**Hand-over after the visit: small AC servo motor**

The customer sells drives and controls under its own brand and wants an AC servo motor made for it under contract, 50,000 a year. Machine builders bolt these motors to gearboxes, belt drives and ball screws.

- **Duty:** 50 W: 0.16 N m continuous at 3000 rpm, 0.56 N m peak, 6500 rpm at most, both ways. Absolute encoder, 17 bits a turn. No brake.
- **Supply:** the customer's drive on 230 V mains, with a 325 V link. It gives 0.81 A continuous and 3 A peak. Insulation distances to IEC 61800-5-1.
- **Shaft load:** 68 N across, 17 mm in front of the flange face, and 54 N along the shaft, either way.
- **Must fit existing machines:** 40 mm square flange; two M4 socket-head screws on a 46 mm circle, driven from behind the flange; pilot 30 h7, 2.5 mm high; shaft 8 h6, 25 mm long from the flange face, with a 3 x 3 x 16 key and an M3 centre hole; three M2 holes on a 26 mm circle for an optional seal carrier.
- **Room:** at most 75 mm behind the flange face. Up to 42 mm from the shaft's axis on the cable side, and 24 mm on the other three.
- **Mass:** 350 g at most, as many ride on moving axes.
- **Surroundings:** up to 40 °C, bolted to metal. IP54, except where the shaft comes out.
- **Cable:** one for power and encoder, changed without opening the motor. Its plug will be made to suit ours.

We are a maker of small motors. No tool of ours takes more than two side slides, and the final assembly line doesn't solder.

**Design reasoning**

## What the ratings ask of the shaft and the air gap

All lengths count from the flange face. The side load acts at -17 mm. With the bearings' middles at 5 and 44.8 mm, the rear one carries 68 × 22 / 39.8 = 38 N and the front one 68 + 38 = 106 N. Bending is greatest at the front bearing: 68 × 22 = 1500 N mm, or 30 MPa in the 8 mm shaft. Peak torque adds 6 MPa of shear. C45 stands about 250 MPa of alternating bending, or some 80 MPa at a sharp shoulder.

With the losses, the gap must give 0.179 N m. A stator with a 20.6 mm bore and a 25 mm stack needs a shear of 0.179 / (2π × 0.0103² × 0.025) = 11 kPa for that. That is reasonable for a small motor that cools through its flange.

## Two screw heads set the stator's diameter

An M4 head is 7 mm across, so on the 46 mm circle it reaches in to 19.5 mm from the axis. It must be driven from behind, so two corner channels run the whole length of the motor, with floors 19.2 mm from the axis. A wall of 1.7 mm then leaves a 35 mm bore for the stator. The other two corners fill out toward the rear and carry the cover's screws.

One of the channels also pushes the connector off centre. Its seat runs from the flat side to the channel's wall, 32.6 mm wide, with its middle 3.7 mm off the axis.

## Choices weighed

| Question | Taken | Set aside, and why |
|---|---|---|
| Stator | Twelve teeth, wound singly, then joined | One-piece ring: a winding needle would need more than the 1 mm slot opening. At 2 mm, each tooth's face shrinks from 4.4 to 3.4 mm of a 5.4 mm pitch |
| Thrust | Front bearing locked both ways, light spring at the rear | Spring alone: it would have to exceed 54 N and load both bearings all the time |
| Angle sensor | Magnet on the shaft's end, 2 mm from the board | Optical disc: its small reading gap would have to be set motor by motor, against an axial stack of ±0.4 mm |
| Cable | Screwed plug and connector | Fixed cable: changing it means opening the motor |

## Getting 0.16 N m from 0.81 A

Eight poles face twelve teeth. Each coil has 85 turns, and four in series make a phase of 10 ohm. I estimate a flux linkage of 29.1 mWb, which gives 1.5 × 4 × 0.0291 × √2 = 0.247 N m/A. At 0.81 A that is 0.200 N m. But this is the torque at the gap, and friction and iron losses take some of it before it reaches the machine. The stator's steel loses 4 W/kg at 50 Hz and 1.5 T, and at 200 Hz at most 16 times as much: 4.7 W in its 74 g, or 0.015 N m at 3000 rpm. I allow 0.004 N m for the bearings. That leaves 0.181 N m at the shaft, and still 0.16 N m if the flux linkage falls 10% short. This is why the stack is 25 mm long: 20 mm would give 0.160 N m at the gap and only 0.144 N m at the shaft.

The magnets stand in two rows offset by 7.5°. Cogging repeats every 15° with these counts, so the rows' main ripples oppose each other. The magnetic gap is 0.5 mm. An aramid wrap takes 0.15 mm of it and leaves 0.35 mm running clearance. At 6500 rpm a magnet pulls outward with 0.00081 × 0.0087 × 681² = 3.3 N, only 0.05 MPa on its glue, which the wrap backs up.

Copper loss is 3 × 0.81² × 10 = 20 W cold, and about 27 W hot. The rated torque should need only 0.72 A, which makes about 22 W hot. Heat-conducting resin fills the room round the coils and carries it to the aluminium housing and out through the flange.

The stator ring is 0.08 mm larger than its nominal bore. In H7 at least 0.055 mm of grip remains cold, and 0.055 - 35 × 110 × 0.00001 = 0.017 mm at 130 °C. This takes 35.08 mm as the ring's least diameter, so its tolerance must lie above that. A 1 mm pin clocks the ring.

## Holding the shaft

- **Front:** a 698 bearing. An M22 × 0.5 ring nut locks its outer ring. A bonded collar and the shaft's shoulder hold its inner ring. The collar is 2 mm long and ends at the flange face; at 3 mm it would cover the last 1 mm of the 8 h6 shaft. Its bond carries 54 / (π × 8 × 1.7) = 1.3 MPa.
- **Rear:** a 696 bearing, which slides in its seat under a wave spring of 25 N (21 to 29 N over the tolerances).
- **Worst thrust on the nut:** 54 + 29 = 83 N.

There is no gearing. The shaft is the output and turns freely without power. A hanging load would therefore fall when the drive cuts the current: such an axis needs a brake of its own. The instructions that go with each motor must demand it, and forbid hanging loads without one.

## Keeping 325 V away from the encoder

At this mains voltage the phases need 3 mm in air and 3.2 mm over plastic from earth and each other, and 5.5 and 6.4 mm from the encoder's contacts. Phase pins of 1 mm at 4.4 mm pitch leave 3.4 mm. The two rows stand 7.14 mm apart, which leaves 6.1 mm in air. That is too little over plastic, so a wall stands between the rows on both sides of the insert.

The connector's nine contacts are pins at both ends. Four enter a power plug inside the motor and five a socket on the encoder board, so nothing is soldered at final assembly. The earth pin stands 0.6 mm ahead and mates first with the cable.

Three short 24 AWG leads run from the stator through a silicone bush to the power plug. The earth lead ends under a screw of its own on the rear shield. A steel can screens the sensor.

## Pieces, materials and tools

| Pieces | Material | Process | What it asks of the shape |
|---|---|---|---|
| Housing, rear cover, rear shield | aluminium A380 | die cast, fits machined | draft; a housing that two slides, on the mounting holes' diagonal, can free; machining only at fits, faces, grooves, holes and threads |
| Bearing nut | aluminium A380 | die cast, thread turned | draft on bosses and pockets |
| Stator and rotor sheets | M400-50A, 0.5 mm | stamped, bonded | one flat outline each |
| Shaft | steel C45 | turned, milled, ground | a centre at each end |
| Collar, encoder hub | stainless 303 | turned | bores cut from one end |
| Balance rings | brass C260 | stamped | holes for putty |
| Encoder can | steel DC01 | drawn once, zinc plated | shallow cup |
| Tooth end caps | PPS-GF40 | moulded | draft; parted at the stack's face |
| Connector insert, power plug | PBT-GF30 V0 | moulded | draft; contacts moulded or snapped in |
| Dust cap | TPE | moulded | catches that strip off the core |
| Slot liners, labels | PET | die cut | flat blanks; liners creased |
| Gaskets | rubber NBR at the cover, foam at the connector | die cut | flat outlines |
| Lead bush | silicone | compression moulded | parted at its foot |
| Connector's contacts | brass C260 | cold headed, gilded | a collar upset from the wire |
| Connection and encoder boards | FR4 | etched | flat outlines |

Bearings, magnets, wire, spring, key, crimp contacts, O-ring and screws are bought. 50,000 motors a year mean 600,000 wound teeth; the number of winding machines has still to be worked out.

## From wound tooth to closed motor

1. Wind the teeth, slide them together, and solder on the connection board.
2. Heat the housing to 200 °C and put the stator in. Solder on the leads in their bush and pot the winding.
3. Fit the front bearing and its nut from the front.
4. Guide the finished rotor in from the rear and bond on the collar.
5. Screw on the rear shield with its O-ring and spring, then add gasket, encoder hub, power plug, earth tag, board and can.
6. Screw on the cover. The connector goes in last, through the cover's window.
7. Add key, cap and labels.

For service, two screws free the connector, two more the cover and another two the can, and the encoder lies open. A new encoder needs its angle offset stored again. The potted winding can't be repaired.

## Verdict on each target

| Target | Verdict |
|---|---|
| 0.16 N m at 3000 rpm, 50 W | To be tested; estimated at 0.181 N m at the shaft with 0.81 A, after 0.019 N m of losses |
| 0.56 N m peak | To be tested; estimated at 2.3 A without saturation, of the drive's 3 A |
| 6500 rpm | To be tested; the back voltage, estimated at 45 V at 3000 rpm, would be 97 V between phases, or 137 V at its crest, under the link's 325 V |
| 17-bit absolute angle | To be tested |
| 68 N across, 54 N along | Met in strength: 30 MPa in the shaft against some 80 MPa, 106 N on the front bearing against a catalogue rating of about 2 kN; life under combined load to be tested |
| Insulation distances | Met between the connector's pins: 3.4 mm between phases, 6.1 mm in air between rows. Open toward the cover: the insert's 0.2 mm of play can cut 3.2 mm to the bare 3 mm, so the cover's window must grow; the insulation of winding and power plug to be tested |
| Flange, pilot, shaft, seal carrier | Met: 40 mm flange, pilot 30 h7 × 2.5 mm, shaft 25 mm long with its key and M3 hole, three M2 holes on 26 mm; the bearing's collar ends at the flange face, and the shaft is ground to h6 up to there; the collar's short bond has to be tested at 54 N |
| Screws driven from behind | Met: the channels' walls stand 3.66 mm from the screws' axes, and the heads need 3.5 mm |
| 75 mm long | Met: 71 mm |
| 42 mm on the cable side, 24 mm elsewhere | Met: 37.2 mm and 21 mm, dust cap included; the cable's plug, still to be made, has 6 mm above the shroud |
| 350 g | Not shown yet: estimated at about 330 g; the pieces must be added up and a motor weighed |
| IP54 | To be tested; cover, cover screws, rear shield and connector have seals |
| 40 °C surroundings | To be tested |
| Cable changed without opening | Met: its plug seats outside, with two M2 screws of its own |
| Two slides, no soldering on the final line | Met: the housing needs two slides and no other piece more; leads, boards and earth tag are soldered beforehand |

Three trade-offs remain. Cooling depends on the machine's metal, so a motor on a plastic bracket must be derated. The preload is lower than the rated thrust, so a full push toward the rear takes up the front bearing's internal play. And the stator's grip is slight when hot, which is why the pin and the resin back it up.

design.py (build123d, millimetres) builds the pieces and their assembly, and ends with product, the parts list, where each made piece names the folder of its shop programs. Its other words: bodies: what moves as one, the first standing still; joins: how the copies of a body hold; joints: a tree, each at 0 in the pose drawn; flexible: thin and springy; cables: drawn only; order: each copy with the way it comes from, and how far; show: about six seconds of the product at work; stands: false if it is held, hung or bolted down; mounted: what a wall, door or bench holds; in_place: wound, tied or threaded where it sits; yearly: how many are made in a year; spec: the ratings, loads, sizes and flows of such a product; drives: what moves each axis; tools: tool points with their payload. Part 1 of 2:

FILE: design.py
"""50 W AC servo motor, 40 mm flange: 0.16 N m at 3000 rpm, 17-bit absolute encoder, no brake.

The pieces share the motor's axes: z runs along the shaft from the flange face to the rear, y points up,
and angles count from +x toward +y.
"""
import math
from itertools import accumulate

from build123d import *


# Flange and pilot
FRAME = 40
HALF = FRAME / 2
EAR_T, EAR_R, EAR_STOCK = 5, 2.5, 0.15
MOUNT_PCD, MOUNT_HOLE, MOUNT_SPOT = 46, 4.5, 7.2  # for two M4 screws, ISO 4762
MOUNT_ANGLES, CORNER_ANGLES = (45, 225), (135, 315)
PILOT_D, PILOT_H, PILOT_EDGE = 30, 2.5, 0.3  # 30 h7
CARRIER_PCD, CARRIER_ANGLES, CARRIER_DEEP, CARRIER_SINK = 26, (90, 210, 330), 4.8, 2.3  # M2 holes for the optional seal carrier
POCKET_IN, POCKET_OUT, POCKET_SPAN, POCKET_DEEP = 12.1, 14, 90, 0.8

# Housing
HOUSING_L = 46.5
BAND_R, CORNER_R, CORNER_BLEND = 21.8, 26.2, 2
CHANNEL_WALL, CHANNEL_FLOOR = 12.6, 19.2
CHANNEL_OPENS = 0.45  # draft of the closed channels, from the ramp to the flange
RAMP_START, RAMP_END, RAMP_BLEND = 22.4, 31.4, 0.8
SHOULDER_Z, SHOULDER_BLEND, BLOCK_TOP = 43, 0.5, 26.2
STATOR_D, WINDING_ROOM_D, WINDING_FLOOR, ROOM_DRAFT = 35, 33.8, 4.5, 1.2  # the room stays as cast, and clears the front end caps when its core lies off the stator's bore
SPIGOT_D, SPIGOT_Z = 35.4, 43.2
FRONT_BOSS_D, FRONT_BOSS_Z, FRONT_BOSS_BEVEL, FRONT_LIP_D = 22.4, 9, (1.5, 2), 16.6  # the bevel keeps it 1.5 from the coils' heads
NUT_D, NUT_PITCH, NUT_RELIEF = 22, 0.5, (22.2, 1.8, 2.8)  # M22 x 0.5; relief: diameter, from, to
DOWEL_D, DOWEL_L, DOWEL_HOLE, DOWEL_PLAY, DOWEL_SIDE, DOWEL_Z = 1, 3, 0.95, 0.1, 2.3, 30.5  # clocks the stator, under the rating label

# Bearings: 698 ZZ C3 and 696 ZZ C3; bore, outside, width, inner ring's outside
FRONT_BEARING, FRONT_Z = (8, 19, 6, 11.5), 2
REAR_BEARING, REAR_Z = (6, 15, 5, 8.9), 42.3
WAVE_OD, WAVE_ID, WAVE_T, WAVE_H, WAVE_FREE, WAVE_TURNS, WAVES = 14.6, 11.6, 0.25, 2.6, 5.2, 3, 2.5  # 9.6 N a mm: 21 to 29 N over the stack's +-0.4
NUT_ID, NUT_T, NUT_EDGE, NUT_PINS, NUT_PIN_R, NUT_PIN_D, NUT_PIN_DEEP, NUT_BOSS_D = 15, 3, 0.3, (45, 165, 285), 8.9, 2, 1.8, 3.8
NUT_POCKET = (8.6, 9.9, 72, 1.2)  # inner radius, outer radius, span, depth
COLLAR_D, COLLAR_L, COLLAR_BORE = 9.5, 2, 8.03  # ends at the flange face

# Shaft: 8 h6 with a DIN 6885 keyway and a DIN 332 DS M3 centre hole
SHAFT_D, SHAFT_OUT, SHAFT_EDGE = 8, 25, 0.3
KEY_W, KEY_L, KEY_SET_BACK, KEYWAY_DEEP, KEYWAY_L, KEY_ANGLE = 3, 16, 0.2, 1.8, 18, 187
CENTRE_D, CENTRE_DEEP, KEY_TIGHT = 5.3, 9, 0.02
TAIL_CENTRE_D = 2
JOURNAL_OVER = 0.002  # within js5, so that the C3 bearings keep some clearance
SHAFT_SHOULDER_D, CORE_SEAT_D, CORE_PLAY, SHAFT_NECK_D = 10.5, 9, 0.03, 7.6  # the rotor's packs slide on and are bonded
CORE_KEY_W, CORE_KEY_H, CORE_KEY_PLAY = 2, 0.5, 0.05  # the groove for the packs' keys
TAIL_D, TAIL_L, TAIL_PLAY, TAIL_FLAT = 5, 4.2, 0.02, 0.4
BAND_Z, BAND_W, BAND_T, BAND_HEAD, BAND_TAIL, BAND_ANGLE = -3.5, 2.5, 1.2, (5, 4.4, 3.6), 1.6, 38  # the transport band: a cable tie 2.5 x 100, cut off before use

# Stator: 12 teeth
TEETH, SHEET, SHEETS = 12, 0.5, 50
STACK_Z, STACK_L = 12, SHEET * SHEETS
STACK_END = STACK_Z + STACK_L
BORE_D, TOOTH_W, SLOT_OPEN, SLOT_IN, SLOT_OUT, SLOT_R = 20.6, 2.8, 1, 11.15, 15.3, 0.3
TONGUE_AT, TONGUE_R, TONGUE_OUT, TONGUE_PLAY = 16.65, 0.4, 0.25, 0.02  # a round dovetail: its head is 0.125 wider than the groove's mouth
PEG_AT, PEG_D, PEG_L, PEG_PLAY = 16.1, 1, 1.4, 0.1  # in the yoke, where the tooth's flux parts
STATOR_TIGHT = 0.08  # the housing is shrunk on: 0.055 at least in H7, and 0.017 of that is left at 130 C
TURNS, COIL_OHMS = 85, 2.5
SADDLE_H, SADDLE_R, CHEEK_T, CHEEK_IN, CHEEK_OUT, CHEEK_BACK = 1.4, 0.4, 0.85, (5.4, 2.7), (8, 3.9), 16.6  # cheeks: width, height; the outer one's back radius
CHEEK_LAND = 0.25  # behind it the outer cheek's ends are bevelled, and the next tooth's dovetail slides past
LINER_T, LINER_OVER, LINER_R, LINER_FLAP, LINER_LAP, LINER_GAP = 0.125, 1, 0.2, 1.4, 0.9, 0.02  # the short flap laps over the long one
TERMINAL_D, TERMINAL_L, TERMINAL_IN, TERMINAL_TIGHT, TERMINAL_AT = 0.5, 3.8, 1.5, 0.01, (15.9, 1.4)  # only the crests of the pins' knurl bite; places: along and beside the tooth
TERMINAL_NOTCH, WIRE_D, WRAP_H = (1.5, 1.2), 0.26, 0.8  # each wire end goes three times round its pin, in a notch of the cheek
RING_OD, RING_ID, RING_T, RING_HOLE = 34.4, 22.6, 0.8, 0.8
RING_Z = STACK_END + CHEEK_OUT[1]
POTTING_END = SPIGOT_Z - 0.3
LEAD_D, LEAD_Y, LEAD_XS, LEAD_HOLE, LEAD_BEND, LEAD_DIP = 1.1, 12.6, (-2.8, 0, 2.8), 0.9, 3.8, 35

# Rotor: 8 poles in two offset rows
POLES, ROW_OFFSET, CORE_D = 8, 7.5, 15.8
MAGNET_H, MAGNET_EDGE, MAGNET_SPAN, MAGNET_L = 1.9, 0.7, 38, STACK_L / 2
RIB_W, RIB_H, WRAP_T = 0.8, 0.45, 0.15
BALANCE_D, BALANCE_T, BALANCE_PCD, BALANCE_HOLE, BALANCE_PLAY = 18.5, 1, 14, 1.6, 0.05

# Rear shield
SHIELD_PLATE_T, SHIELD_RIM_ID, SHIELD_RIM_OD, SHIELD_EAR_T, SHIELD_PLAY = 1.8, 30.8, 34.6, 2.5, 0.02
REAR_BOSS_D, REAR_BOSS_Z, REAR_LIP_D, REAR_SLIDES = 19, 51.1, 12, 0.01  # the lip seats the wave spring, and its hole is wider than the encoder's hub
SHIELD_SCREWS, SHIELD_EAR_R, SHIELD_SCREW_DEEP = ((-11.5, 16.3), (11.5, -16.3)), 1.9, 5.2
ORING_ID, ORING_CORD, ORING_Z, GROOVE_W = 33.5, 1, 45.1, 1.3
GROOVE_D = SPIGOT_D - 1.6 * ORING_CORD
EARTH_AT, EARTH_RIB, EARTH_DEEP, TAG_T, TAG_ANGLE = (-12.6, 0), (9, 6), 4.8, 0.3, 90
LOCK_WASHER = (2.7, 6, 0.5)  # DIN 137 M2.5: bore, outside, height
TAG_RING, TAG_BEND, TAG_TAIL, TAG_W, TAG_EYE = 4.8, 3.5, 6.5, 2.5, 1.2  # solder tag M2.5, tail bent up 45 degrees
BUSH_L, BUSH_W, BUSH_NOSE, BUSH_DRAFT, BUSH_SQUEEZE = 9, 3.4, 0.8, 5, 0.2
POST_R, POST_D, POST_DEEP, BOARD_POSTS, CAN_POSTS = 11.6, 4.2, 5.8, (45, 225), (135, 315)
PLUG_PEG_AT, PLUG_SCREW_AT, PLUG_LUG_D, PLUG_SCREW_DEEP = (-6, 19.5), (8, 17.2), 4.6, 4.6  # two more lugs carry the power plug

# Encoder
HUB_Z, HUB_D, HUB_L, SET_SCREW_Z = 51.5, 11, 7, 2.3
SET_SCREW_ANGLES = (KEY_ANGLE, KEY_ANGLE + 90)  # the first bears on the shaft's flat
SENSE_D, SENSE_T, SENSE_GAP, GLUE = 6, 2.5, 2, 0.05
BOARD_D, BOARD_T, BOARD_NOTCH, BOARD_TAB = 29.6, 1, 5.2, (-8, 5.6, 22.7)  # the tab under the socket: left, right, top
BOARD_Z = HUB_Z + HUB_L + SENSE_GAP
SOCKET_WAYS, SOCKET_PITCH, SOCKET_L, SOCKET_REACH, SOCKET_HOLE = 5, 2.54, 8.5, 10, 1  # right-angle pin socket; reach: from its legs to its mouth
SOCKET_X, MOUTH_Y = -1.2, 23.2  # socket and power plug open upward, and the cover's roof passes over them
CAN_ID, CAN_T, CAN_R, CAN_Z, CAN_TOP = 30.6, 0.5, 1.5, 57, 66.5
CAN_SLOT_W, CAN_SLOT_Z = 14.8, 64.8

# Rear cover
SEAM, COVER_END, COVER_WALL, COVER_DRAFT = 0.75, 71, 1.5, 1
COVER_Z = HOUSING_L + SEAM
NOTCH_W, NOTCH_Z = 6.5, 67.6
SEAT_D, SEAT_Z = 5.2, 65.5  # the screws' heads lie sunk
COVER_BOSS_R, COVER_HOLE, COVER_SCREW_DEEP = 2.5, 2.7, 6.8
STOP_D, STOP_IN, STOP_PLAY, STOP_EDGE = 4, 1.2, 0.1, 0.3  # two spigots locate the cover, and set the gasket's squeeze
GASKET_T, GASKET_PLAY = 1, 0.2  # free thickness; play on the shield's rim
SEAL_WASHER = (2.7, 5, 0.5)  # ISO 7092 M2.5, in copper; shuts the screw's hole
ROOF_T, RIB_IN, RIB_LOW = 2, 10.6, 19.9

# Connector. To IEC 61800-5-1 for 230 V mains, the phases keep 3 mm in air and 3.2 over plastic from earth and each other, and 5.5 and 6.4 from the encoder's contacts
PORT_X, PORT_Z = (CHANNEL_WALL - HALF) / 2, 59.2
WINDOW, WINDOW_R = (19.8, 14.8), 3
PORT_SCREW_X, PORT_SCREW_Z, PORT_SCREW_DEEP = 13, 7.3, 5
INSERT, INSERT_T = (32, 20.4), 2
PAD, PAD_R, PAD_T, PAD_GAP = (31.8, 21.2), 1.5, 1.5, 1  # closed-cell sponge, squeezed by a third with about 35 N
SLEEVE = (2.4, 3.2, PAD_GAP + INSERT_T)  # bore, outside, length: the screws clamp these, and the bore lets the insert follow its pins
SHROUD, SHROUD_CUT, SHROUD_KEY, SHROUD_WALL = (24.6, 14.6), 3, 6, 1.2
BARRIER, BARRIER_DEEP = (18, 1.2), 7
CONTACT_BAR_W, CONTACT_BAR_H, CONTACT_SEAT, EARTH_LEADS = 2.8, 2, 0.6, 0.6
CONTACT_ROW = BOARD_Z + BOARD_T + SOCKET_PITCH / 2 - PORT_Z
POWER_XS = (-7.2, -2.8, 1.6, 6)  # PE, W, V, U: to IEC 60034-8, the sequence U, V, W turns the shaft clockwise, seen from its tip
SOCKET_XS = [(k - SOCKET_WAYS // 2) * SOCKET_PITCH for k in range(SOCKET_WAYS)]  # 5 V, 0 V, D+, D-, screen
PIN_D, PIN_L, CONTACT_COLLAR, CONTACT_NECK, CONTACT_TAIL_D, CONTACT_TAIL_L = 1, 5.9, (1.7, 0.6), 3.4, 0.8, 9

# Power plug
PLUG_H, PLUG_WALL, PLUG_FRONT, PLUG_ROOF, PLUG_APRON = 8.4, 0.9, 3, 0.8, (12.4, 3.9)  # front: from the contacts' row; apron: width, height
PLUG_EAR_T, PLUG_PEG_D, PLUG_PEG_L, PLUG_PEG_HOLE, PLUG_PEG_DEEP = 2, 2, 2, 2.05, 2.5
CRIMP_W, CRIMP_L, CRIMP_BOX_L, CRIMP_PLAY, LANCE_W, LANCE_H, LANCE_AT = 1.8, 6, 4, 0.2, 1, 0.5, 2.8
LANCE_WINDOW, LANCE_WINDOW_AT = (LANCE_W + 0.3, 1.2), 0.8  # width, depth; from the contact's axis
CRIMP_END_PLAY = 0.3  # a contact goes in so much further than its lance needs to snap out
PLUG_Z, PLUG_TOP = PORT_Z - CONTACT_ROW - PLUG_FRONT, MOUTH_Y + CRIMP_END_PLAY
CRIMP_SUNK = PLUG_ROOF + CRIMP_END_PLAY  # from the plug's top to a contact's mouth, with the lance on its ledge

# Dust cap
CAP, CAP_Y, CAP_BASE_H, CAP_H, CAP_WALL = (34.6, 23), 27.4, 4.7, 9.8, 1.2
CAP_CROWN_W, CAP_CUT, CAP_DRAFT, CAP_EDGE, CAP_BLEND = 17.8, 4.8, 1, 0.6, 0.8
CAP_PLUG_L, CAP_BEAD = 3, 0.15  # how far the plug's bead is squeezed
CATCH, CATCH_LS, REBATE = 0.45, (8, 18), (0.5, 1.1)  # catches in the skirt, at ends and sides, snap into rebates under the insert: depth, height

# Labels
FILM = 0.1
PLATE, PLATE_Z = (36, 15.8), 20.5
ROUND_LABEL_D, ROUND_LABEL_Z = 14, 13.2
HOT_LABEL_SIDE, HOT_LABEL_AT = 14.5, (59.8, 1)

# Holes for M2 screws
M2_CLOSE, M2_CLEAR = 2.2, 2.3


def polar(radius, angle):
    return radius * math.cos(math.radians(angle)), radius * math.sin(math.radians(angle))


def tan(angle):
    return math.tan(math.radians(angle))


def outline(points, z=0, plane=Plane.XY):
    """A polygon through (x, y) or (x, y, corner radius), z above the plane."""
    with BuildSketch(plane.offset(z)) as shape:
        corners = [p[:2] for p in points]
        turn = sum(a[0] * b[1] - a[1] * b[0] for a, b in zip(corners, corners[1:] + corners[:1]))
        Polygon(*(corners if turn > 0 else corners[::-1]), align=None)
        for x, y, radius in (p for p in points if len(p) > 2):
            fillet(shape.vertices().sort_by_distance((x, y, 0))[0], radius)
    return shape.sketch


def half_section(points):
    """The half section (radius, z) of a round piece."""
    return outline(points, plane=Plane.XZ)


def disc(d, z, at=(0, 0)):
    with BuildSketch(Plane.XY.offset(z)) as shape:
        with Locations(at):
            Circle(d / 2)
    return shape.sketch


def pad(size, radius, z):
    with BuildSketch(Plane.XY.offset(z)) as shape:
        RectangleRounded(*size, radius)
    return shape.sketch


def box_outline(x, y, z):
    """A rectangle between the limits (from, to) in x and y."""
    return outline([(x[0], y[0]), (x[1], y[0]), (x[1], y[1]), (x[0], y[1])], z)


def octagon(size, cut, radius, z, inset=0, key=None):
    """A rectangle with cut corners; key is a larger cut at -x, -y."""
    a, b = size[0] / 2 - inset, size[1] / 2 - inset
    c, k = (v - inset * (2 - math.sqrt(2)) for v in (cut, key or cut))
    return outline([(x, y, radius) for x, y in ((a, b - c), (a - c, b), (c - a, b), (-a, b - c), (-a, k - b), (k - a, -b), (a - c, -b), (a, c - b))], z)


def kidney(inner, outer, middle, span, z, inset=0, radius=0.6):
    """A curved pocket between two radii, about the angle middle."""
    half = span / 2 - math.degrees(inset / inner)
    with BuildSketch(Plane.XY.offset(z)) as shape:
        with BuildLine():
            a, b = (CenterArc((0, 0), r, middle - half, 2 * half) for r in (inner + inset, outer - inset))
            Line(a @ 0, b @ 0)
            Line(a @ 1, b @ 1)
        make_face()
        fillet(shape.vertices(), radius - inset)
    return shape.sketch


def tapped(d, pitch, depth):
    """Half section of a blind tapped hole that goes toward -z, with its drill point."""
    core = (d - pitch) / 2
    return half_section([(0, 0), (d / 2, 0), (d / 2, 1.5 * pitch - depth), (core, 1.5 * pitch - depth), (core, -depth), (0, -depth - core * tan(20))])


def tapped_hole(d, pitch, depth):
    with BuildPart() as hole:
        revolve(tapped(d, pitch, depth), Axis.Z)
    return hole.part


def channel(angle, z, opens=0):
    """Section of the corner channel on the diagonal at angle."""
    wall, far = CHANNEL_WALL - opens, FRAME
    foot = (CHANNEL_FLOOR - opens) * math.sqrt(2) - wall
    return outline([(wall, far), (wall, foot, 0.8), (foot, wall, 0.8), (far, wall), (far, far)], z, Plane.XY.rotated((0, 0, angle - 45)))


def body_corners(inset, top):
    """The square section with the screwdriver's two channels."""
    side, wall, edge = HALF - inset, CHANNEL_WALL - inset, 1.5
    foot = (CHANNEL_FLOOR - inset) * math.sqrt(2) - wall
    return [(-side, top), (-side, -wall, edge), (-foot, -wall, 0.8), (-wall, -foot, 0.8), (-wall, -side, edge), (side, -side),
            (side, wall, edge), (foot, wall, 0.8), (wall, foot, 0.8), (wall, top, edge)]


def block_outline(z, inset=0, top=BLOCK_TOP):
    """Outline of the cover: the housing's rear section with its shoulder."""
    corners, side = body_corners(inset, top), HALF - inset
    flat = math.sqrt((CORNER_R - inset) ** 2 - side**2)
    return outline([*corners[:5], (flat, -side, CORNER_BLEND), (side, -flat, CORNER_BLEND), *corners[6:-1], corners[-1][:2]], z)


def housing_skin(front=0, rear=HOUSING_L):
    """The housing's outer form, from z = front to z = rear."""
    slope = (RAMP_END - RAMP_START) / (CORNER_R - CHANNEL_FLOOR)
    with BuildPart() as skin:
        # the cross-shaped front, with its four channels
        revolve(half_section([(0, front), (BAND_R, front), (BAND_R + (RAMP_END - front) * tan(1), RAMP_END), (0, RAMP_END)]), Axis.Z)
        for angle in CORNER_ANGLES:
            loft([channel(angle, front, CHANNEL_OPENS), channel(angle, RAMP_END, -0.1)], ruled=True, mode=Mode.SUBTRACT)
        for angle in MOUNT_ANGLES:
            extrude(channel(angle, front), amount=rear - front, mode=Mode.SUBTRACT)
        fillet([e for e in skin.edges() if e.length > RAMP_END - 1 and math.hypot(e.center().X, e.center().Y) > BAND_R], 1)
        # the ramps up to the full corners
        revolve(half_section([(0, RAMP_START - slope), (CHANNEL_FLOOR - 1, RAMP_START - slope), (CORNER_R - 0.3, RAMP_END), (CORNER_R - 0.1, rear), (0, rear)]), Axis.Z)
        extrude(outline(body_corners(0, HALF), front), amount=rear - front, mode=Mode.INTERSECT)
        bands = [e for e in skin.edges().filter_by_position(Axis.Z, RAMP_END + 1, rear - 1) if math.hypot(e.center().X, e.center().Y) > CORNER_R - 0.5]
        fillet(ShapeList(bands).sort_by(Axis.X)[1:], CORNER_BLEND)  # the edge on the label's side runs on up the shoulder
        for angle in CORNER_ANGLES:
            ramp = skin.faces().filter_by(GeomType.CONE).sort_by_distance((*polar(BAND_R + 1, angle), (RAMP_START + RAMP_END) / 2))[0]
            fillet(ramp.edges(), RAMP_BLEND)
        # the shoulder under the connector
        side = [(CHANNEL_WALL, SHOULDER_Z - 0.4), (BLOCK_TOP, SHOULDER_Z + 0.2, 0.6), (BLOCK_TOP, rear), (CHANNEL_WALL, rear)]
        extrude(outline(side, -HALF, Plane.YZ), amount=HALF + CHANNEL_WALL)
        fillet(skin.faces().sort_by_distance((0, (HALF + BLOCK_TOP) / 2, SHOULDER_Z))[0].edges(), SHOULDER_BLEND)
        # the mounting ears, with draft on their backs
        for angle in MOUNT_ANGLES:
            plane = Plane.XY.rotated((0, 0, angle - 45))
            ear = extrude(outline([(0, 0), (HALF, 0), (HALF, HALF, EAR_R), (0, HALF)], front, plane), amount=2 * EAR_T, mode=Mode.PRIVATE)
            back = Plane((*polar(MOUNT_PCD / 2 + MOUNT_SPOT / 2, angle), EAR_T + EAR_STOCK), z_dir=(*polar(tan(2), angle), 1))
            add(ear.split(back, Keep.BOTTOM))
    return skin.part


def pilot_pockets(front=-PILOT_H):
    """The three cast pockets in the pilot's face."""
    floor = POCKET_DEEP - PILOT_H
    with BuildPart() as pockets:
        for angle in CARRIER_ANGLES:
            loft([kidney(POCKET_IN, POCKET_OUT, angle + 60, POCKET_SPAN, z, (z + PILOT_H) * tan(10)) for z in (front, floor)], ruled=True)
    return pockets.part


def winding_room(rear):
    """Half section of the cast room round the front bearing's boss."""
    boss, room, (wide, long) = FRONT_BOSS_D / 2, WINDING_ROOM_D / 2, FRONT_BOSS_BEVEL
    return [(0, FRONT_BOSS_Z), (boss - wide, FRONT_BOSS_Z), (boss, FRONT_BOSS_Z - long, 0.5), (boss + 0.3, WINDING_FLOOR, 1), (room - (STACK_Z - WINDING_FLOOR) * tan(ROOM_DRAFT), WINDING_FLOOR, 1), (room, STACK_Z), *rear]


HOUSING_FRONT_BORE = [(NUT_D / 2 + 0.2, -PILOT_H), (NUT_D / 2, 0.2 - PILOT_H), (NUT_D / 2, NUT_RELIEF[1]), (NUT_RELIEF[0] / 2, NUT_RELIEF[1]), (NUT_RELIEF[0] / 2, NUT_RELIEF[2]),
                      (FRONT_BEARING[1] / 2 + 0.3, NUT_RELIEF[2]), (FRONT_BEARING[1] / 2, NUT_RELIEF[2] + 0.3), (FRONT_BEARING[1] / 2, FRONT_Z + FRONT_BEARING[2]),
                      (FRONT_LIP_D / 2, FRONT_Z + FRONT_BEARING[2]), (FRONT_LIP_D / 2, FRONT_BOSS_Z)]
HOUSING_REAR_BORE = [(STATOR_D / 2, STACK_Z), (STATOR_D / 2, POTTING_END - 0.6), (SPIGOT_D / 2, POTTING_END), (SPIGOT_D / 2, HOUSING_L - 0.6), (SPIGOT_D / 2 + 0.3, HOUSING_L)]
COVER_SCREWS = [polar(MOUNT_PCD / 2, angle) for angle in CORNER_ANGLES]
DOWEL = Plane((-HALF, -DOWEL_SIDE, DOWEL_Z), z_dir=(1, 0, 0))


def make_housing():
    with BuildPart() as housing:
        add(housing_skin())
        pilot = PILOT_D / 2
        revolve(half_section([(0, -PILOT_H), (pilot - PILOT_EDGE, -PILOT_H), (pilot, PILOT_EDGE - PILOT_H), (pilot, 0), (0, 0)]), Axis.Z)
        add(pilot_pockets(), mode=Mode.SUBTRACT)
        revolve(half_section([(0, -PILOT_H), *HOUSING_FRONT_BORE, (0, FRONT_BOSS_Z)]), Axis.Z, mode=Mode.SUBTRACT)
        revolve(half_section(winding_room([*HOUSING_REAR_BORE, (0, HOUSING_L)])), Axis.Z, mode=Mode.SUBTRACT)
        for angle in MOUNT_ANGLES:
            at = polar(MOUNT_PCD / 2, angle)
            extrude(disc(MOUNT_HOLE, 0, at), amount=EAR_T, mode=Mode.SUBTRACT)
            extrude(disc(MOUNT_SPOT, EAR_T, at), amount=1, mode=Mode.SUBTRACT)  # spot face
        with Locations([Location((*polar(CARRIER_PCD / 2, angle), -PILOT_H), (180, 0, 0)) for angle in CARRIER_ANGLES]):
            add(tapped_hole(2, 0.4, CARRIER_DEEP), mode=Mode.SUBTRACT)
            Cone(0, CARRIER_SINK / 2, CARRIER_SINK / 2, align=(Align.CENTER, Align.CENTER, Align.MAX), mode=Mode.SUBTRACT)
        with Locations([(*at, HOUSING_L) for at in COVER_SCREWS]):
            add(tapped_hole(2.5, 0.45, COVER_SCREW_DEEP), mode=Mode.SUBTRACT)
            Hole((STOP_D + STOP_PLAY) / 2, STOP_IN)  # takes the cover's spigot
        extrude(DOWEL * disc(DOWEL_HOLE, 0), amount=DOWEL_L, mode=Mode.SUBTRACT)
        with Locations([(*at, HOUSING_L) for at in SHIELD_SCREWS]):
            add(tapped_hole(2, 0.4, SHIELD_SCREW_DEEP), mode=Mode.SUBTRACT)
    return housing.part


def make_stator_dowel():
    """Its knurl bites into a drilled hole."""
    with BuildPart() as dowel:
        extrude(disc(DOWEL_D, 0), amount=DOWEL_L)
        chamfer(dowel.edges().filter_by(GeomType.CIRCLE), DOWEL_D / 10)
    return dowel.part


def nut_bosses():
    with BuildPart() as bosses:
        for angle in NUT_PINS:
            loft([disc(d, z, polar(NUT_PIN_R, angle)) for d, z in ((NUT_BOSS_D, -NUT_T), (NUT_BOSS_D - 0.5, -0.5))], ruled=True)
    return bosses.part


def nut_pockets():
    inner, outer, span, deep = NUT_POCKET
    with BuildPart() as pockets:
        for angle in NUT_PINS:
            loft([kidney(inner, outer, angle - 12 - span / 2, span, z, (z + NUT_T) * tan(10)) for z in (-NUT_T, deep - NUT_T)], ruled=True)
    return pockets.part


NUT_RIM = [(NUT_D / 2 - NUT_EDGE, -NUT_T), (NUT_D / 2, NUT_EDGE - NUT_T), (NUT_D / 2, -NUT_EDGE), (NUT_D / 2 - NUT_EDGE, 0)]


def make_bearing_nut():
    """Locks the front bearing's outer ring; a pin spanner goes into its three bosses. Its rear face lies on z = 0."""
    with BuildPart() as nut:
        revolve(half_section([(NUT_ID / 2, -NUT_T), *NUT_RIM, (NUT_ID / 2 + NUT_EDGE, 0)]), Axis.Z)
        add(nut_bosses() & extrude(disc(NUT_D - 1, 0), amount=-NUT_T, mode=Mode.PRIVATE))
        add(nut_pockets(), mode=Mode.SUBTRACT)
        for angle in NUT_PINS:
            extrude(disc(NUT_PIN_D, -NUT_T, polar(NUT_PIN_R, angle)), amount=NUT_PIN_DEEP, mode=Mode.SUBTRACT)
    return nut.part


def cover_room(z, inset):
    """Outline of the room in the cover, round the screw bosses and the connector's ribs."""
    side, wall = HALF - inset, CHANNEL_WALL - inset
    foot = (CHANNEL_FLOOR - inset) * math.sqrt(2) - wall
    grown = inset - COVER_WALL
    boss, roof, low, rib = COVER_SCREWS[0][1] - COVER_BOSS_R - grown, BLOCK_TOP - ROOF_T - grown, RIB_LOW - grown, RIB_IN - grown
    return outline([(-boss, roof, 1), (-boss, boss, COVER_BOSS_R + grown), (-side, boss, 1), (-side, -wall, 0.8), (-foot, -wall, 1.5), (-wall, -foot, 1.5), (-wall, -side, 0.8),
                    (boss, -side, 0.5), (boss, -boss, COVER_BOSS_R + grown), (side, -boss, 1), (side, wall, 0.8), (foot, wall, 1.5), (wall, foot, 1.5), (wall, low, 0.8),
                    (PORT_X + rib, low, 1), (PORT_X + rib, roof, 1)], z)


PORT = Plane((PORT_X, BLOCK_TOP, PORT_Z), x_dir=(1, 0, 0), z_dir=(0, 1, 0))  # the connector's seat: z up, y toward the flange
INSERT_SCREWS = [(-PORT_SCREW_X, PORT_SCREW_Z), (PORT_SCREW_X, -PORT_SCREW_Z)]
PLUG_SCREWS = [(-x, y) for x, y in INSERT_SCREWS]  # the cable's plug is screwed to these


def cover_skin(front=COVER_Z, top=BLOCK_TOP):
    """The cover's outer form."""
    with BuildPart() as skin:
        extrude(block_outline(HOUSING_L, -SEAM * tan(COVER_DRAFT), BLOCK_TOP + 3), amount=COVER_END - HOUSING_L, taper=COVER_DRAFT)
        fillet(skin.faces().sort_by(Axis.Z)[-1].edges(), 0.5)
        split(bisect_by=Plane.XY.offset(front), keep=Keep.TOP)
        split(bisect_by=Plane.XZ.offset(-top), keep=Keep.TOP)
        x, y = COVER_SCREWS[0]
        for plane, floor, notch in (
            (Plane.XY, NOTCH_Z, lambda a: [(-FRAME, y - a), (x + a, y - a, a - 0.3), (x + a, y + a, a - 0.3), (-FRAME, y + a)]),
            (Plane.XY.rotated((0, 0, 180)), SEAT_Z + 0.3, lambda a: [(-FRAME, y - a), (x + a, y - a, a - 0.3), (x + a, FRAME), (-FRAME, FRAME)]),
        ):
            loft([outline(notch(NOTCH_W / 2 + (z - floor) * tan(3)), z, plane) for z in (floor, COVER_END)], ruled=True, mode=Mode.SUBTRACT)
    return skin.part


def cover_hollow(front=COVER_Z):
    """The room in the cover, with the pockets that the screws' seats leave standing."""
    floor = COVER_END - COVER_WALL
    with BuildPart() as room:
        loft([cover_room(z, COVER_WALL + (z - COVER_Z) * tan(1.3)) for z in (front, floor)], ruled=True)
        fillet(room.faces().sort_by(Axis.Z)[-1].edges(), 0.5)
        for at in COVER_SCREWS:
            loft([disc(NOTCH_W + 2 * COVER_WALL + 2 * (z - NOTCH_Z) * tan(5), z, at) for z in (SEAT_Z - COVER_WALL, floor)], ruled=True, mode=Mode.SUBTRACT)
    return room.part


def cover_window(top=0):
    with BuildPart() as window:
        loft([PORT * pad([size + 2 * z * tan(4) for size in WINDOW], WINDOW_R, z) for z in (top, -ROOF_T - 0.8)], ruled=True)
    return window.part


STOP_Z = HOUSING_L - STOP_IN


def make_rear_cover():
    with BuildPart() as cover:
        add(cover_skin())
        add(cover_hollow(), mode=Mode.SUBTRACT)
        add(cover_window(), mode=Mode.SUBTRACT)
        for at in COVER_SCREWS:
            extrude(disc(STOP_D, COVER_Z, at), amount=STOP_Z + STOP_EDGE - COVER_Z)
            extrude(disc(STOP_D, STOP_Z + STOP_EDGE, at), amount=-STOP_EDGE, taper=30)
            extrude(disc(COVER_HOLE, STOP_Z, at), amount=SEAT_Z - STOP_Z, mode=Mode.SUBTRACT)
            extrude(disc(SEAT_D, SEAT_Z, at), amount=COVER_END - SEAT_Z, mode=Mode.SUBTRACT)
        with Locations([PORT.location * Pos(*at) for at in INSERT_SCREWS + PLUG_SCREWS]):
            add(tapped_hole(2, 0.4, PORT_SCREW_DEEP), mode=Mode.SUBTRACT)
    return cover.part


def make_cover_gasket():
    """Self-adhesive. The shield's rim centres it and the shield's lugs clock it."""
    with BuildPart() as gasket:
        with BuildSketch() as shape:
            add(block_outline(0, 0.1, BLOCK_TOP - 0.1))
            with BuildSketch(mode=Mode.SUBTRACT) as opening:
                Circle((SHIELD_RIM_OD + GASKET_PLAY) / 2)
                add([lug(at, d + 2 * GASKET_PLAY, 0) for at, d in SHIELD_LUGS])
                fillet([v for v in opening.vertices() if math.hypot(v.X, v.Y) < SHIELD_RIM_OD / 2 + GASKET_PLAY and abs(v.Y) > 1], 0.5)
            with Locations(COVER_SCREWS):
                Circle((STOP_D + STOP_PLAY) / 2, mode=Mode.SUBTRACT)
        extrude(amount=GASKET_T)
    return gasket.part


def cap_body(wall=0):
    """The cap's stepped form, or with a wall the room in it. Its rim lies on z = 0."""
    step, top, beyond = CAP_BASE_H - wall, CAP_H - wall, 2  # the crown runs out through both ends
    with BuildPart() as body:
        Box(2 * CAP[0], 2 * CAP[1], step, align=(Align.CENTER, Align.CENTER, Align.MIN))
        crown = extrude(octagon((CAP[0] + 2 * beyond, CAP_CROWN_W), CAP_CUT + beyond, 1.2, 0, wall), amount=top, taper=CAP_DRAFT)
        fillet([e for e in body.edges().filter_by_position(Axis.Z, step - 0.01, step + 0.01) if crown.distance_to(e @ 0.5) < 0.01], CAP_BLEND)
        skirt = extrude(pad([size - 2 * wall for size in CAP], 1, 0), amount=CAP_H + 1, taper=CAP_DRAFT, mode=Mode.PRIVATE)
        add(skirt, mode=Mode.INTERSECT)
        upper = [e for e in body.edges() if e.bounding_box().min.Z > step - 0.01]
        fillet([e for e in upper if e.center().Z > top - 0.01 or skirt.shell().distance_to(e @ 0.5) < 0.01], CAP_EDGE)
    return body.part


def shroud(z, inset=0, radius=0.8):
    """The shroud's outline. Its one larger corner stops a reversed plug at the rim."""
    return octagon(SHROUD, SHROUD_CUT, radius, z, inset, SHROUD_KEY)


def insert_edges(size, profile, longer=0):
    """A strip of the profile (inward, z) in the middle of each side of a rectangle."""
    with BuildPart() as strips:
        for angle in (0, 90, 180, 270):
            side = angle // 90 % 2
            extrude(outline([(size[side] / 2 - inward, z) for inward, z in profile], 0, Plane.XZ.rotated((0, 0, angle))), amount=CATCH_LS[side] / 2 + longer, both=True)
    return strips.part


def make_connector_cap():
    """Dust cap of 90 Shore A, taken off for the cable's plug. Its skirt snaps under the insert, and a bead round its inner plug seals in the shroud."""
    ceiling = CAP_H - CAP_WALL
    tip, grip = ceiling - CAP_PLUG_L, SHROUD_WALL + 0.05
    bead = SHROUD_WALL - CAP_BEAD
    with BuildPart() as cap:
        add(cap_body())
        add(cap_body(CAP_WALL), mode=Mode.SUBTRACT)
        loft([shroud(z, inset) for z, inset in ((ceiling, grip), (tip + 1.7, grip), (tip + 1.2, bead), (tip + 0.8, bead), (tip, grip + 0.15))], ruled=True)
        loft([shroud(z, grip + wall, 0.5) for z, wall in ((ceiling, 1.05), (tip, 0.95))], ruled=True, mode=Mode.SUBTRACT)
        add(insert_edges([size - 2 * CAP_WALL for size in CAP], [(-0.2, 0), (0.1, 0), (CATCH, 0.6), (CATCH, 0.7), (-0.2, 1.05)]))
    return cap.part


SHAFT_END, FLAT_Z = HUB_Z + TAIL_L, HUB_Z + 0.5
CORE_Z = STACK_Z - BALANCE_T
CORE_GROOVE_FLOOR, CORE_GROOVE_Z = CORE_SEAT_D / 2 - CORE_KEY_H - 0.1, STACK_Z + 0.1  # and the middle of its round end


def shaft_profile():
    """Half section of the shaft, from the tip to the tail."""
    end, shoulder, neck = SHAFT_D / 2, SHAFT_SHOULDER_D / 2, SHAFT_NECK_D / 2
    front, seat, rear, tail = (FRONT_BEARING[0] + JOURNAL_OVER) / 2, (CORE_SEAT_D - CORE_PLAY) / 2, (REAR_BEARING[0] + JOURNAL_OVER) / 2, (TAIL_D - TAIL_PLAY) / 2
    back, seat_end = FRONT_Z + FRONT_BEARING[2], STACK_END + BALANCE_T + 1
    return [(end - SHAFT_EDGE, -SHAFT_OUT), (end, SHAFT_EDGE - SHAFT_OUT), (end, FRONT_Z - COLLAR_L), (front, FRONT_Z - COLLAR_L + 0.5), (front, back), (shoulder, back), (shoulder, CORE_Z),
            (seat, CORE_Z), (seat, seat_end), (neck, seat_end + 1), (neck, REAR_Z), (rear, REAR_Z), (rear, HUB_Z - 0.6), (rear - 0.2, HUB_Z), (tail, HUB_Z),
            (tail, SHAFT_END - SHAFT_EDGE), (tail - SHAFT_EDGE, SHAFT_END)]


def make_shaft():
    """The keyway, the groove for the rotor's packs and the tail's flat lie toward +x."""
    tip = [(0, CENTRE_D / 2 / tan(30) - SHAFT_OUT), (CENTRE_D / 2, -SHAFT_OUT)]
    tail = [(TAIL_CENTRE_D / 2, SHAFT_END), (0, SHAFT_END - TAIL_CENTRE_D / 2 / tan(30))]
    with BuildPart() as shaft:
        revolve(half_section([*tip, *shaft_profile(), *tail]), Axis.Z)
        with Locations(Location((0, 0, -SHAFT_OUT), (180, 0, 0))):
            add(tapped_hole(3, 0.5, CENTRE_DEEP), mode=Mode.SUBTRACT)
        with BuildSketch(Plane.YZ.offset(SHAFT_D / 2 - KEYWAY_DEEP)):
            with Locations((0, -SHAFT_OUT)):
                SlotOverall(2 * KEYWAY_L, KEY_W - KEY_TIGHT, rotation=90)
        extrude(amount=KEYWAY_DEEP, mode=Mode.SUBTRACT)
        with BuildSketch(Plane.YZ.offset(CORE_GROOVE_FLOOR)):
            SlotCenterPoint((0, (CORE_GROOVE_Z + REAR_Z) / 2), (0, CORE_GROOVE_Z), CORE_KEY_W)
        extrude(amount=2 * CORE_KEY_H, mode=Mode.SUBTRACT)
        with Locations((TAIL_D / 2 - TAIL_FLAT, 0, FLAT_Z)):
            Box(TAIL_D, TAIL_D, TAIL_L, align=(Align.MIN, Align.CENTER, Align.MIN), mode=Mode.SUBTRACT)
    return shaft.part


def make_bearing_collar():
    """Slides over the shaft's end, and is bonded against the front bearing's inner ring."""
    inner, outer = COLLAR_BORE / 2, COLLAR_D / 2
    with BuildPart() as collar:
        revolve(half_section([(inner, 0), (outer - 0.3, 0), (outer, 0.3), (outer, COLLAR_L), (inner + 0.3, COLLAR_L), (inner, COLLAR_L - 0.3)]), Axis.Z)
    return collar.part


def raceway(width, split):
    """Where the balls lie in the inner ring's groove."""
    return [(split / 2, width / 2 - 1), (split / 2 - 0.4, width / 2 - 0.5), (split / 2 - 0.4, width / 2 + 0.5), (split / 2, width / 2 + 1)]


def make_inner_ring(bore, outside, width, split):
    with BuildPart() as ring:
        revolve(half_section([(bore / 2 + 0.2, 0), (split / 2, 0), *raceway(width, split), (split / 2, width), (bore / 2 + 0.2, width), (bore / 2, width - 0.2), (bore / 2, 0.2)]), Axis.Z)
    return ring.part


def make_outer_ring(bore, outside, width, split):
    """The outer ring with its two sunk shields."""
    inner, rim, outer = split / 2, outside / 2 - 1.2, outside / 2
    face = [(inner, 0.4), (inner + 0.4, 0.4), (inner + 0.6, 0.15), (rim - 1.2, 0.15), (rim - 1, 0.45), (rim - 0.6, 0.45), (rim - 0.5, 0.15), (rim, 0.15), (rim, 0), (outer - 0.3, 0), (outer, 0.3)]
    with BuildPart() as ring:
        revolve(half_section(face + [(r, width - z) for r, z in reversed(face)] + raceway(width, split)[::-1]), Axis.Z)
    return ring.part


def make_key():
    with BuildPart() as key:
        Box(KEY_L, KEY_W, KEY_W, align=(Align.CENTER, Align.CENTER, Align.MIN))
        chamfer(key.edges(), 0.2)
    return key.part


def make_transport_band():
    r, (long, wide, high) = SHAFT_D / 2, BAND_HEAD
    with BuildPart() as band:
        with Locations((-r - BAND_T / 2, -r - high / 2, 0)):
            Box(long, high, wide)
            fillet(band.edges().filter_by(Axis.Y), long / 5)
            fillet(band.faces().sort_by(Axis.Y)[0].edges(), BAND_T / 3)
        with Locations((-r - BAND_T / 2, -r - high, 0)):
            Box(BAND_T, 2 * BAND_TAIL, BAND_W)  # the cut end
        with BuildSketch():
            Circle(r + BAND_T)
            Rectangle(r + BAND_T, r + BAND_T, align=(Align.MAX, Align.MAX))
            Circle(r, mode=Mode.SUBTRACT)
            Rectangle(r, r, align=(Align.MAX, Align.MAX), mode=Mode.SUBTRACT)
        extrude(amount=BAND_W / 2, both=True)
    return band.part


PLATE_OUTLINE = [(x * PLATE[0] / 2, y * PLATE[1] / 2, 1) for x, y in ((1, 1), (-1, 1), (-1, -1), (1, -1))]
HOT_LABEL_OUTLINE = [(*polar(HOT_LABEL_SIDE / math.sqrt(3), angle), 0.8) for angle in (90, 210, 330)]


def make_rating_label():
    with BuildPart() as label:
        extrude(outline(PLATE_OUTLINE), amount=FILM)
    return label.part


def make_shaft_label():
    with BuildPart() as label:
        extrude(disc(ROUND_LABEL_D, 0), amount=FILM)
    return label.part


def make_heat_label():
    with BuildPart() as label:
        extrude(outline(HOT_LABEL_OUTLINE), amount=FILM)
    return label.part


HALF_PITCH = 180 / TEETH
TOOTH_TIP = BORE_D / 2 * math.sin(math.radians(HALF_PITCH)) - SLOT_OPEN / 2
TERMINAL_Z = CHEEK_OUT[1] - TERMINAL_NOTCH[1] - TERMINAL_IN  # the pins' feet, above the stack
TERMINALS = [(TERMINAL_AT[0], side * TERMINAL_AT[1]) for side in (-1, 1)]


def tooth_sketch():
    """One stator segment, its tooth along +x. The dovetail on one side slides along the axis into the groove of the next and locks the ring, and the notch in its back runs over the housing's dowel."""
    with BuildSketch() as tooth:
        flank = [(0, TOOTH_TIP), (SLOT_IN, TOOTH_TIP, SLOT_R), (SLOT_IN, TOOTH_W / 2, SLOT_R), (SLOT_OUT, TOOTH_W / 2, SLOT_R), (SLOT_OUT, SLOT_OUT * tan(HALF_PITCH)), polar(FRAME, HALF_PITCH)]
        add(outline(flank + [(p[0], -p[1], *p[2:]) for p in reversed(flank)]))
        Circle((STATOR_D + STATOR_TIGHT) / 2, mode=Mode.INTERSECT)
        Circle(BORE_D / 2, mode=Mode.SUBTRACT)
        with Locations(Rot(0, 0, HALF_PITCH) * Pos(TONGUE_AT, TONGUE_OUT)):
            Circle(TONGUE_R)
        with Locations(Rot(0, 0, -HALF_PITCH) * Pos(TONGUE_AT, TONGUE_OUT)):
            Circle(TONGUE_R + TONGUE_PLAY, mode=Mode.SUBTRACT)
        with Locations((HALF, DOWEL_SIDE)):
            RectangleRounded(2 * (DOWEL_L + DOWEL_PLAY), DOWEL_D + DOWEL_PLAY, 0.15, mode=Mode.SUBTRACT)
    return tooth.sketch


def make_stator_lamination():
    with BuildPart() as sheet:
        extrude(tooth_sketch(), amount=SHEET)
        extrude(disc(PEG_D, 0, (PEG_AT, 0)), amount=SHEET, mode=Mode.SUBTRACT)
    return sheet.part


def make_tooth_end_cap():
    """Lies on z = 0, the stack's end face, and carries the coil's head between two cheeks. At the rear, the outer cheek holds the coil's two terminal pins."""
    with BuildPart() as cap:
        saddle = [(-TOOTH_W / 2, 0), (TOOTH_W / 2, 0), (TOOTH_W / 2, SADDLE_H, SADDLE_R), (-TOOTH_W / 2, SADDLE_H, SADDLE_R)]
        extrude(outline(saddle, SLOT_IN - CHEEK_T / 2, Plane.YZ), amount=SLOT_OUT - SLOT_IN + CHEEK_T)
        with BuildSketch():
            with Locations((SLOT_IN - CHEEK_T / 2, 0)):
                Rectangle(CHEEK_T, CHEEK_IN[0])
        extrude(amount=CHEEK_IN[1], taper=0.5)
        with BuildSketch():
            half, land = CHEEK_OUT[0] / 2, SLOT_OUT + CHEEK_LAND
            add(outline([(SLOT_OUT, -half), (land, -half), (land + half, 0), (land, half), (SLOT_OUT, half)]))
            Circle(CHEEK_BACK, mode=Mode.INTERSECT)
        extrude(amount=CHEEK_OUT[1], taper=0.5)
        for at in TERMINALS:
            with BuildSketch(Plane.XY.offset(CHEEK_OUT[1])):
                with Locations(at):
                    Rectangle(3 * CHEEK_T, TERMINAL_NOTCH[0])
            extrude(amount=-TERMINAL_NOTCH[1], taper=3, mode=Mode.SUBTRACT)
            extrude(disc(TERMINAL_D - TERMINAL_TIGHT, TERMINAL_Z, at), amount=TERMINAL_L, mode=Mode.SUBTRACT)
        with BuildSketch():
            with Locations((PEG_AT, 0)):
                Circle((PEG_D - PEG_PLAY) / 2)
        extrude(amount=-PEG_L, taper=1)
    return cap.part


def make_terminal_pin():
    with BuildPart() as pin:
        extrude(disc(TERMINAL_D, 0), amount=TERMINAL_L)
        chamfer(pin.edges().filter_by(GeomType.CIRCLE), TERMINAL_D / 4)
    return pin.part


def short_flap(x):
    """The middle of the film, where it runs beside the slot's centre line."""
    return x * tan(HALF_PITCH) - (LINER_GAP + LINER_T / 2) / math.cos(math.radians(HALF_PITCH))


def long_flap(x):
    """The middle of the long flap, which leans in under the short one."""
    return short_flap(x) - (LINER_T + LINER_GAP) * (SLOT_OUT - x) / (SLOT_OUT - SLOT_IN - LINER_FLAP)


def liner_line():
    """The middle of the film: from the short flap's tip past the tooth's shoe, flank and yoke to the long flap's tip."""
    shoe, flank, yoke, short, long = SLOT_IN + LINER_T / 2, (TOOTH_W + LINER_T) / 2, SLOT_OUT - LINER_T / 2, SLOT_IN + LINER_FLAP, SLOT_IN + LINER_FLAP - LINER_LAP
    return [(short, short_flap(short)), (shoe, short_flap(shoe)), (shoe, flank), (yoke, flank), (yoke, long_flap(yoke)), (long, long_flap(long))]


def make_slot_liner():
    """Wraps the coil's side at +y; its middle lies on z = 0. Its creased flaps stand open for winding, and two films part each phase from the next."""
    with BuildPart() as liner:
        with BuildSketch():
            with BuildLine():
                FilletPolyline(liner_line(), radius=LINER_R + LINER_T / 2)
            trace(line_width=LINER_T)
        extrude(amount=STACK_L / 2 + LINER_OVER, both=True)
    return liner.part


COIL_EYE = (TOOTH_W + 2 * LINER_T, STACK_L + 2 * SADDLE_H)


def coil_build(x):
    """How thick the winding may be at x, under the long flap. The wire takes two thirds of that room."""
    return long_flap(x) - LINER_T / 2 - COIL_EYE[0] / 2


def coil_section(x, build):
    with BuildSketch(Plane.YZ.offset(x)) as section:
        RectangleRounded(*(size + 2 * build for size in COIL_EYE), SADDLE_R + build)
    return section.sketch


def make_coil():
    """Both wire ends are wrapped round their terminal pins. Its middle lies on z = 0."""
    inner, outer, floor = SLOT_IN + LINER_T, SLOT_OUT - LINER_T, STACK_L / 2 + TERMINAL_Z + TERMINAL_IN
    stations = ((inner, LINER_R), (inner + LINER_R, 0), (outer - LINER_R, 0), (outer, LINER_R))
    with BuildPart() as coil:
        loft([coil_section(x, coil_build(x) - edge) for x, edge in stations], ruled=True)
        loft([coil_section(x, edge) for x, edge in stations], ruled=True, mode=Mode.SUBTRACT)
        for x, y in TERMINALS:
            extrude(disc(TERMINAL_D + 2 * WIRE_D, floor, (x, y)), amount=WRAP_H)
            extrude(Plane.YZ * disc(WIRE_D, x, (y, floor + WRAP_H / 2)), amount=outer - LINER_R - x)
            extrude(disc(TERMINAL_D, floor, (x, y)), amount=WRAP_H, mode=Mode.SUBTRACT)
    return coil.part


TOOTH_ANGLES = [360 / TEETH * k for k in range(TEETH)]
STACK_MID = STACK_Z + STACK_L / 2
WIRE_ENDS = [[tuple(Vector(at).rotate(Axis.Z, angle))[:2] for at in TERMINALS] for angle in TOOTH_ANGLES]
END_CAP_PLACES = [Pos(0, 0, STACK_Z) * Rot(180, 0, 0), Pos(0, 0, STACK_END)]

LINER_PLACES = [Pos(0, 0, STACK_MID) * Rot(turn, 0, 0) for turn in (0, 180)]


def make_connection_board():
    """Sits on the terminal pins, joins the twelve coils in star, and carries the three phase leads."""
    with BuildPart() as board:
        with BuildSketch():
            Circle(RING_OD / 2)
            Circle(RING_ID / 2, mode=Mode.SUBTRACT)
            with Locations([end for ends in WIRE_ENDS for end in ends]):
                Circle(RING_HOLE / 2, mode=Mode.SUBTRACT)
            with Locations([(x, LEAD_Y) for x in LEAD_XS]):
                Circle(LEAD_HOLE / 2, mode=Mode.SUBTRACT)
        extrude(amount=RING_T)
    return board.part


def make_potting():
    """The resin round the coils, cast under vacuum against a mandrel in the bore."""
    with BuildPart() as tooth:  # the room that a tooth's shoe, coil and inner cheeks take
        with Locations((SLOT_IN, 0, STACK_MID)):
            Box(2, 2 * TOOTH_TIP, STACK_L, align=(Align.MAX, Align.CENTER, Align.CENTER))
        loft([Pos(0, 0, STACK_MID) * coil_section(x, coil_build(x) + 0.01) for x in (SLOT_IN - 0.1, SLOT_OUT + 0.1)], ruled=True)
        for z, way in ((STACK_Z, -1), (STACK_END, 1)):
            with Locations((SLOT_IN - CHEEK_T / 2, 0, z + way * CHEEK_IN[1] / 2)):
                Box(CHEEK_T + 0.2, CHEEK_IN[0], CHEEK_IN[1])
    with BuildPart() as resin:
        revolve(half_section(winding_room([*HOUSING_REAR_BORE[:3], (0, POTTING_END)])), Axis.Z)
        extrude(disc(BORE_D, 0), amount=HOUSING_L, mode=Mode.SUBTRACT)
        for inner, outer, front, rear in (
            (SLOT_IN, CHEEK_BACK, STACK_Z - LINER_OVER, STACK_END + LINER_OVER),  # the liners
            (SLOT_OUT, HALF, STACK_Z - CHEEK_OUT[1], STACK_END),  # the front cheeks and the yoke
            (SLOT_OUT, CHEEK_BACK, STACK_END, RING_Z),  # the rear cheeks
        ):
            with BuildSketch(Plane.XY.offset(front)):
                Circle(outer)
                RegularPolygon(inner, TEETH, major_radius=False, rotation=HALF_PITCH, mode=Mode.SUBTRACT)
            extrude(amount=rear - front, mode=Mode.SUBTRACT)
        with BuildSketch(Plane.XY.offset(RING_Z)):  # the connection board
            Circle(RING_OD / 2)
            Circle(RING_ID / 2, mode=Mode.SUBTRACT)
        extrude(amount=RING_T, mode=Mode.SUBTRACT)
        with BuildSketch(Plane.XY.offset(RING_Z)):
            with Locations([end for ends in WIRE_ENDS for end in ends]):
                Circle(TERMINAL_D / 2)
        extrude(amount=TERMINAL_Z + TERMINAL_L - CHEEK_OUT[1], mode=Mode.SUBTRACT)
        add(bush_body(), mode=Mode.SUBTRACT)
        add([Rot(0, 0, angle) * tooth.part for angle in TOOTH_ANGLES], mode=Mode.SUBTRACT)
    return resin.part


POLE_ANGLES = [360 / POLES * k for k in range(POLES)]


def make_rotor_lamination():
    """A rib stands between each two magnets. The key in the bore lies toward +x, half the rows' offset from a pole: the second pack is the first turned over."""
    with BuildPart() as sheet:
        with BuildSketch():
            Circle(CORE_D / 2)
            with PolarLocations(CORE_D / 2, POLES, 180 / POLES + ROW_OFFSET / 2):
                RectangleRounded(2 * RIB_H, RIB_W, 0.25)
            Circle(CORE_SEAT_D / 2, mode=Mode.SUBTRACT)
            with Locations((CORE_SEAT_D / 2, 0)):
                RectangleRounded(2 * CORE_KEY_H, CORE_KEY_W - CORE_KEY_PLAY, 0.15)
        extrude(amount=SHEET)
    return sheet.part


def make_magnet():
    """A bread loaf: its outer arc is tighter than its seat."""
    seat, half = CORE_D / 2, MAGNET_SPAN / 2
    with BuildPart() as magnet:
        with BuildSketch():
            with BuildLine():
                a = CenterArc((0, 0), seat, -half, MAGNET_SPAN)
                b = ThreePointArc(polar(seat + MAGNET_EDGE, -half), (seat + MAGNET_H, 0), polar(seat + MAGNET_EDGE, half))
                Line(a @ 0, b @ 0)
                Line(a @ 1, b @ 1)
            make_face()
        extrude(amount=MAGNET_L)
    return magnet.part


def make_rotor_wrap():
    with BuildPart() as wrap:
        extrude(disc(CORE_D + 2 * (MAGNET_H + WRAP_T), 0), amount=STACK_L)
        extrude(disc(CORE_D + 2 * MAGNET_H, 0), amount=STACK_L, mode=Mode.SUBTRACT)
    return wrap.part


def make_balance_ring():
    """Closes the magnets' ends; its holes take the balancing putty."""
    with BuildPart() as ring:
        with BuildSketch():
            Circle(BALANCE_D / 2)
            Circle((CORE_SEAT_D + BALANCE_PLAY) / 2, mode=Mode.SUBTRACT)
            with PolarLocations(BALANCE_PCD / 2, POLES):
                Circle(BALANCE_HOLE / 2, mode=Mode.SUBTRACT)
        extrude(amount=BALANCE_T)
    return ring.part


def make_wave_washer():
    """Three turns of waved flat wire, crest on trough, at its working height."""
    halves, rise = round(2 * WAVES), WAVE_H - WAVE_T  # half waves in a turn
    last = halves * WAVE_TURNS
    crest = lambda k: rise * min(1, (k + 1) / (last - halves + 2))
    levels = [crest(k) if k % 2 else crest(k - halves) + WAVE_T + 0.03 if k > halves else 0 for k in range(last + 1)]

    def wave(radius):
        steps = [(k, part / 8) for k in range(last) for part in range(8)] + [(last - 1, 1)]
        return Edge.make_spline([(*polar(radius, 360 * (k + part) / halves), levels[k] + (levels[k + 1] - levels[k]) * math.sin(part * math.pi / 2) ** 2) for k, part in steps],
                                parameters=[k + part for k, part in steps])

    with BuildPart() as washer:
        extrude(Face.make_surface_from_curves(wave(WAVE_ID / 2), wave(WAVE_OD / 2)), amount=WAVE_T, dir=(0, 0, 1))
    return washer.part


def make_o_ring():
    with BuildPart() as ring:
        Torus((ORING_ID + ORING_CORD) / 2, ORING_CORD / 2)
    return ring.part


PLATE_BACK = SPIGOT_Z + SHIELD_PLATE_T
EAR_TOP = HOUSING_L + SHIELD_EAR_T
REAR_SEAT_END = REAR_Z + REAR_BEARING[2] + WAVE_H
REAR_NOSE = [(REAR_BOSS_D / 2 - 0.5, REAR_Z), (REAR_BOSS_D / 2, SPIGOT_Z)]  # the bearing's boss reaches into the potted stator's bore
SPIGOT = [((SPIGOT_D - SHIELD_PLAY) / 2 - 0.3, SPIGOT_Z), ((SPIGOT_D - SHIELD_PLAY) / 2, SPIGOT_Z + 0.3), ((SPIGOT_D - SHIELD_PLAY) / 2, HOUSING_L)]
REAR_SEAT = [(REAR_BEARING[1] / 2 + 0.3, REAR_Z), ((REAR_BEARING[1] + REAR_SLIDES) / 2, REAR_Z + 0.3), ((REAR_BEARING[1] + REAR_SLIDES) / 2, REAR_SEAT_END), (REAR_LIP_D / 2, REAR_SEAT_END)]
SHIELD_LUGS = [(at, 2 * SHIELD_EAR_R) for at in SHIELD_SCREWS] + [(PLUG_PEG_AT, PLUG_LUG_D), (PLUG_SCREW_AT, PLUG_LUG_D)]


def slot(z, grown=0):
    """The oblong of the lead bush."""
    with BuildSketch(Plane.XY.offset(z)) as shape:
        with Locations((0, LEAD_Y)):
            SlotOverall(BUSH_L + 2 * grown, BUSH_W + 2 * grown)
    return shape.sketch


def bush_window(front=SPIGOT_Z):
    """Opens toward the stator: the leads' crimp contacts pass it, and the bush follows."""
    with BuildPart() as window:
        loft([slot(z, (PLATE_BACK - z) * tan(BUSH_DRAFT)) for z in (front, PLATE_BACK)], ruled=True)
    return window.part


def lug(at, d, z):
    """A lug from the shield's rim out to a screw."""
    reach, angle = math.hypot(*at), math.degrees(math.atan2(at[1], at[0]))
    with BuildSketch(Plane.XY.offset(z).rotated((0, 0, angle))) as shape:
        with Locations((reach, 0)):
            Circle(d / 2)
            Rectangle(reach - SHIELD_RIM_ID / 2 - 0.6, d, align=(Align.MAX, Align.CENTER))
    return shape.sketch


def shield_back(under=HOUSING_L):
    """The shield behind its plate: rim, lugs, bearing boss and posts. The lugs' undersides lie at z = under."""
    rim, boss, outer = SHIELD_RIM_ID / 2, REAR_BOSS_D / 2, SHIELD_RIM_OD / 2
    with BuildPart() as back:
        revolve(half_section([(0, SPIGOT_Z), (outer, SPIGOT_Z), (outer, HOUSING_L), (outer - 0.1, EAR_TOP), (rim + 0.3, EAR_TOP), (rim, PLATE_BACK, 0.5),
                              (boss, PLATE_BACK, 0.5), (boss - 0.3, REAR_BOSS_Z, 0.8), (0, REAR_BOSS_Z)]), Axis.Z)
        for at, d in SHIELD_LUGS:
            extrude(lug(at, d, under), amount=EAR_TOP - under, taper=2.5)
        for at in (PLUG_PEG_AT, PLUG_SCREW_AT):
            extrude(disc(POST_D, EAR_TOP, at), amount=PLUG_Z - EAR_TOP, taper=2.5)
        with BuildSketch(Plane.XY.offset(SPIGOT_Z)):  # the rib for the earth screw
            with Locations((-(rim + boss) / 2, 0)):
                Rectangle(*EARTH_RIB)
        extrude(amount=EAR_TOP - SPIGOT_Z, taper=2.5)
        for angles, top in ((BOARD_POSTS, BOARD_Z), (CAN_POSTS, CAN_TOP)):
            with Locations([(*polar(POST_R, angle), SPIGOT_Z) for angle in angles]):
                Cone(POST_D / 2 + (top - SPIGOT_Z) * tan(1.2), POST_D / 2, top - SPIGOT_Z, align=(Align.CENTER, Align.CENTER, Align.MIN))
    return back.part
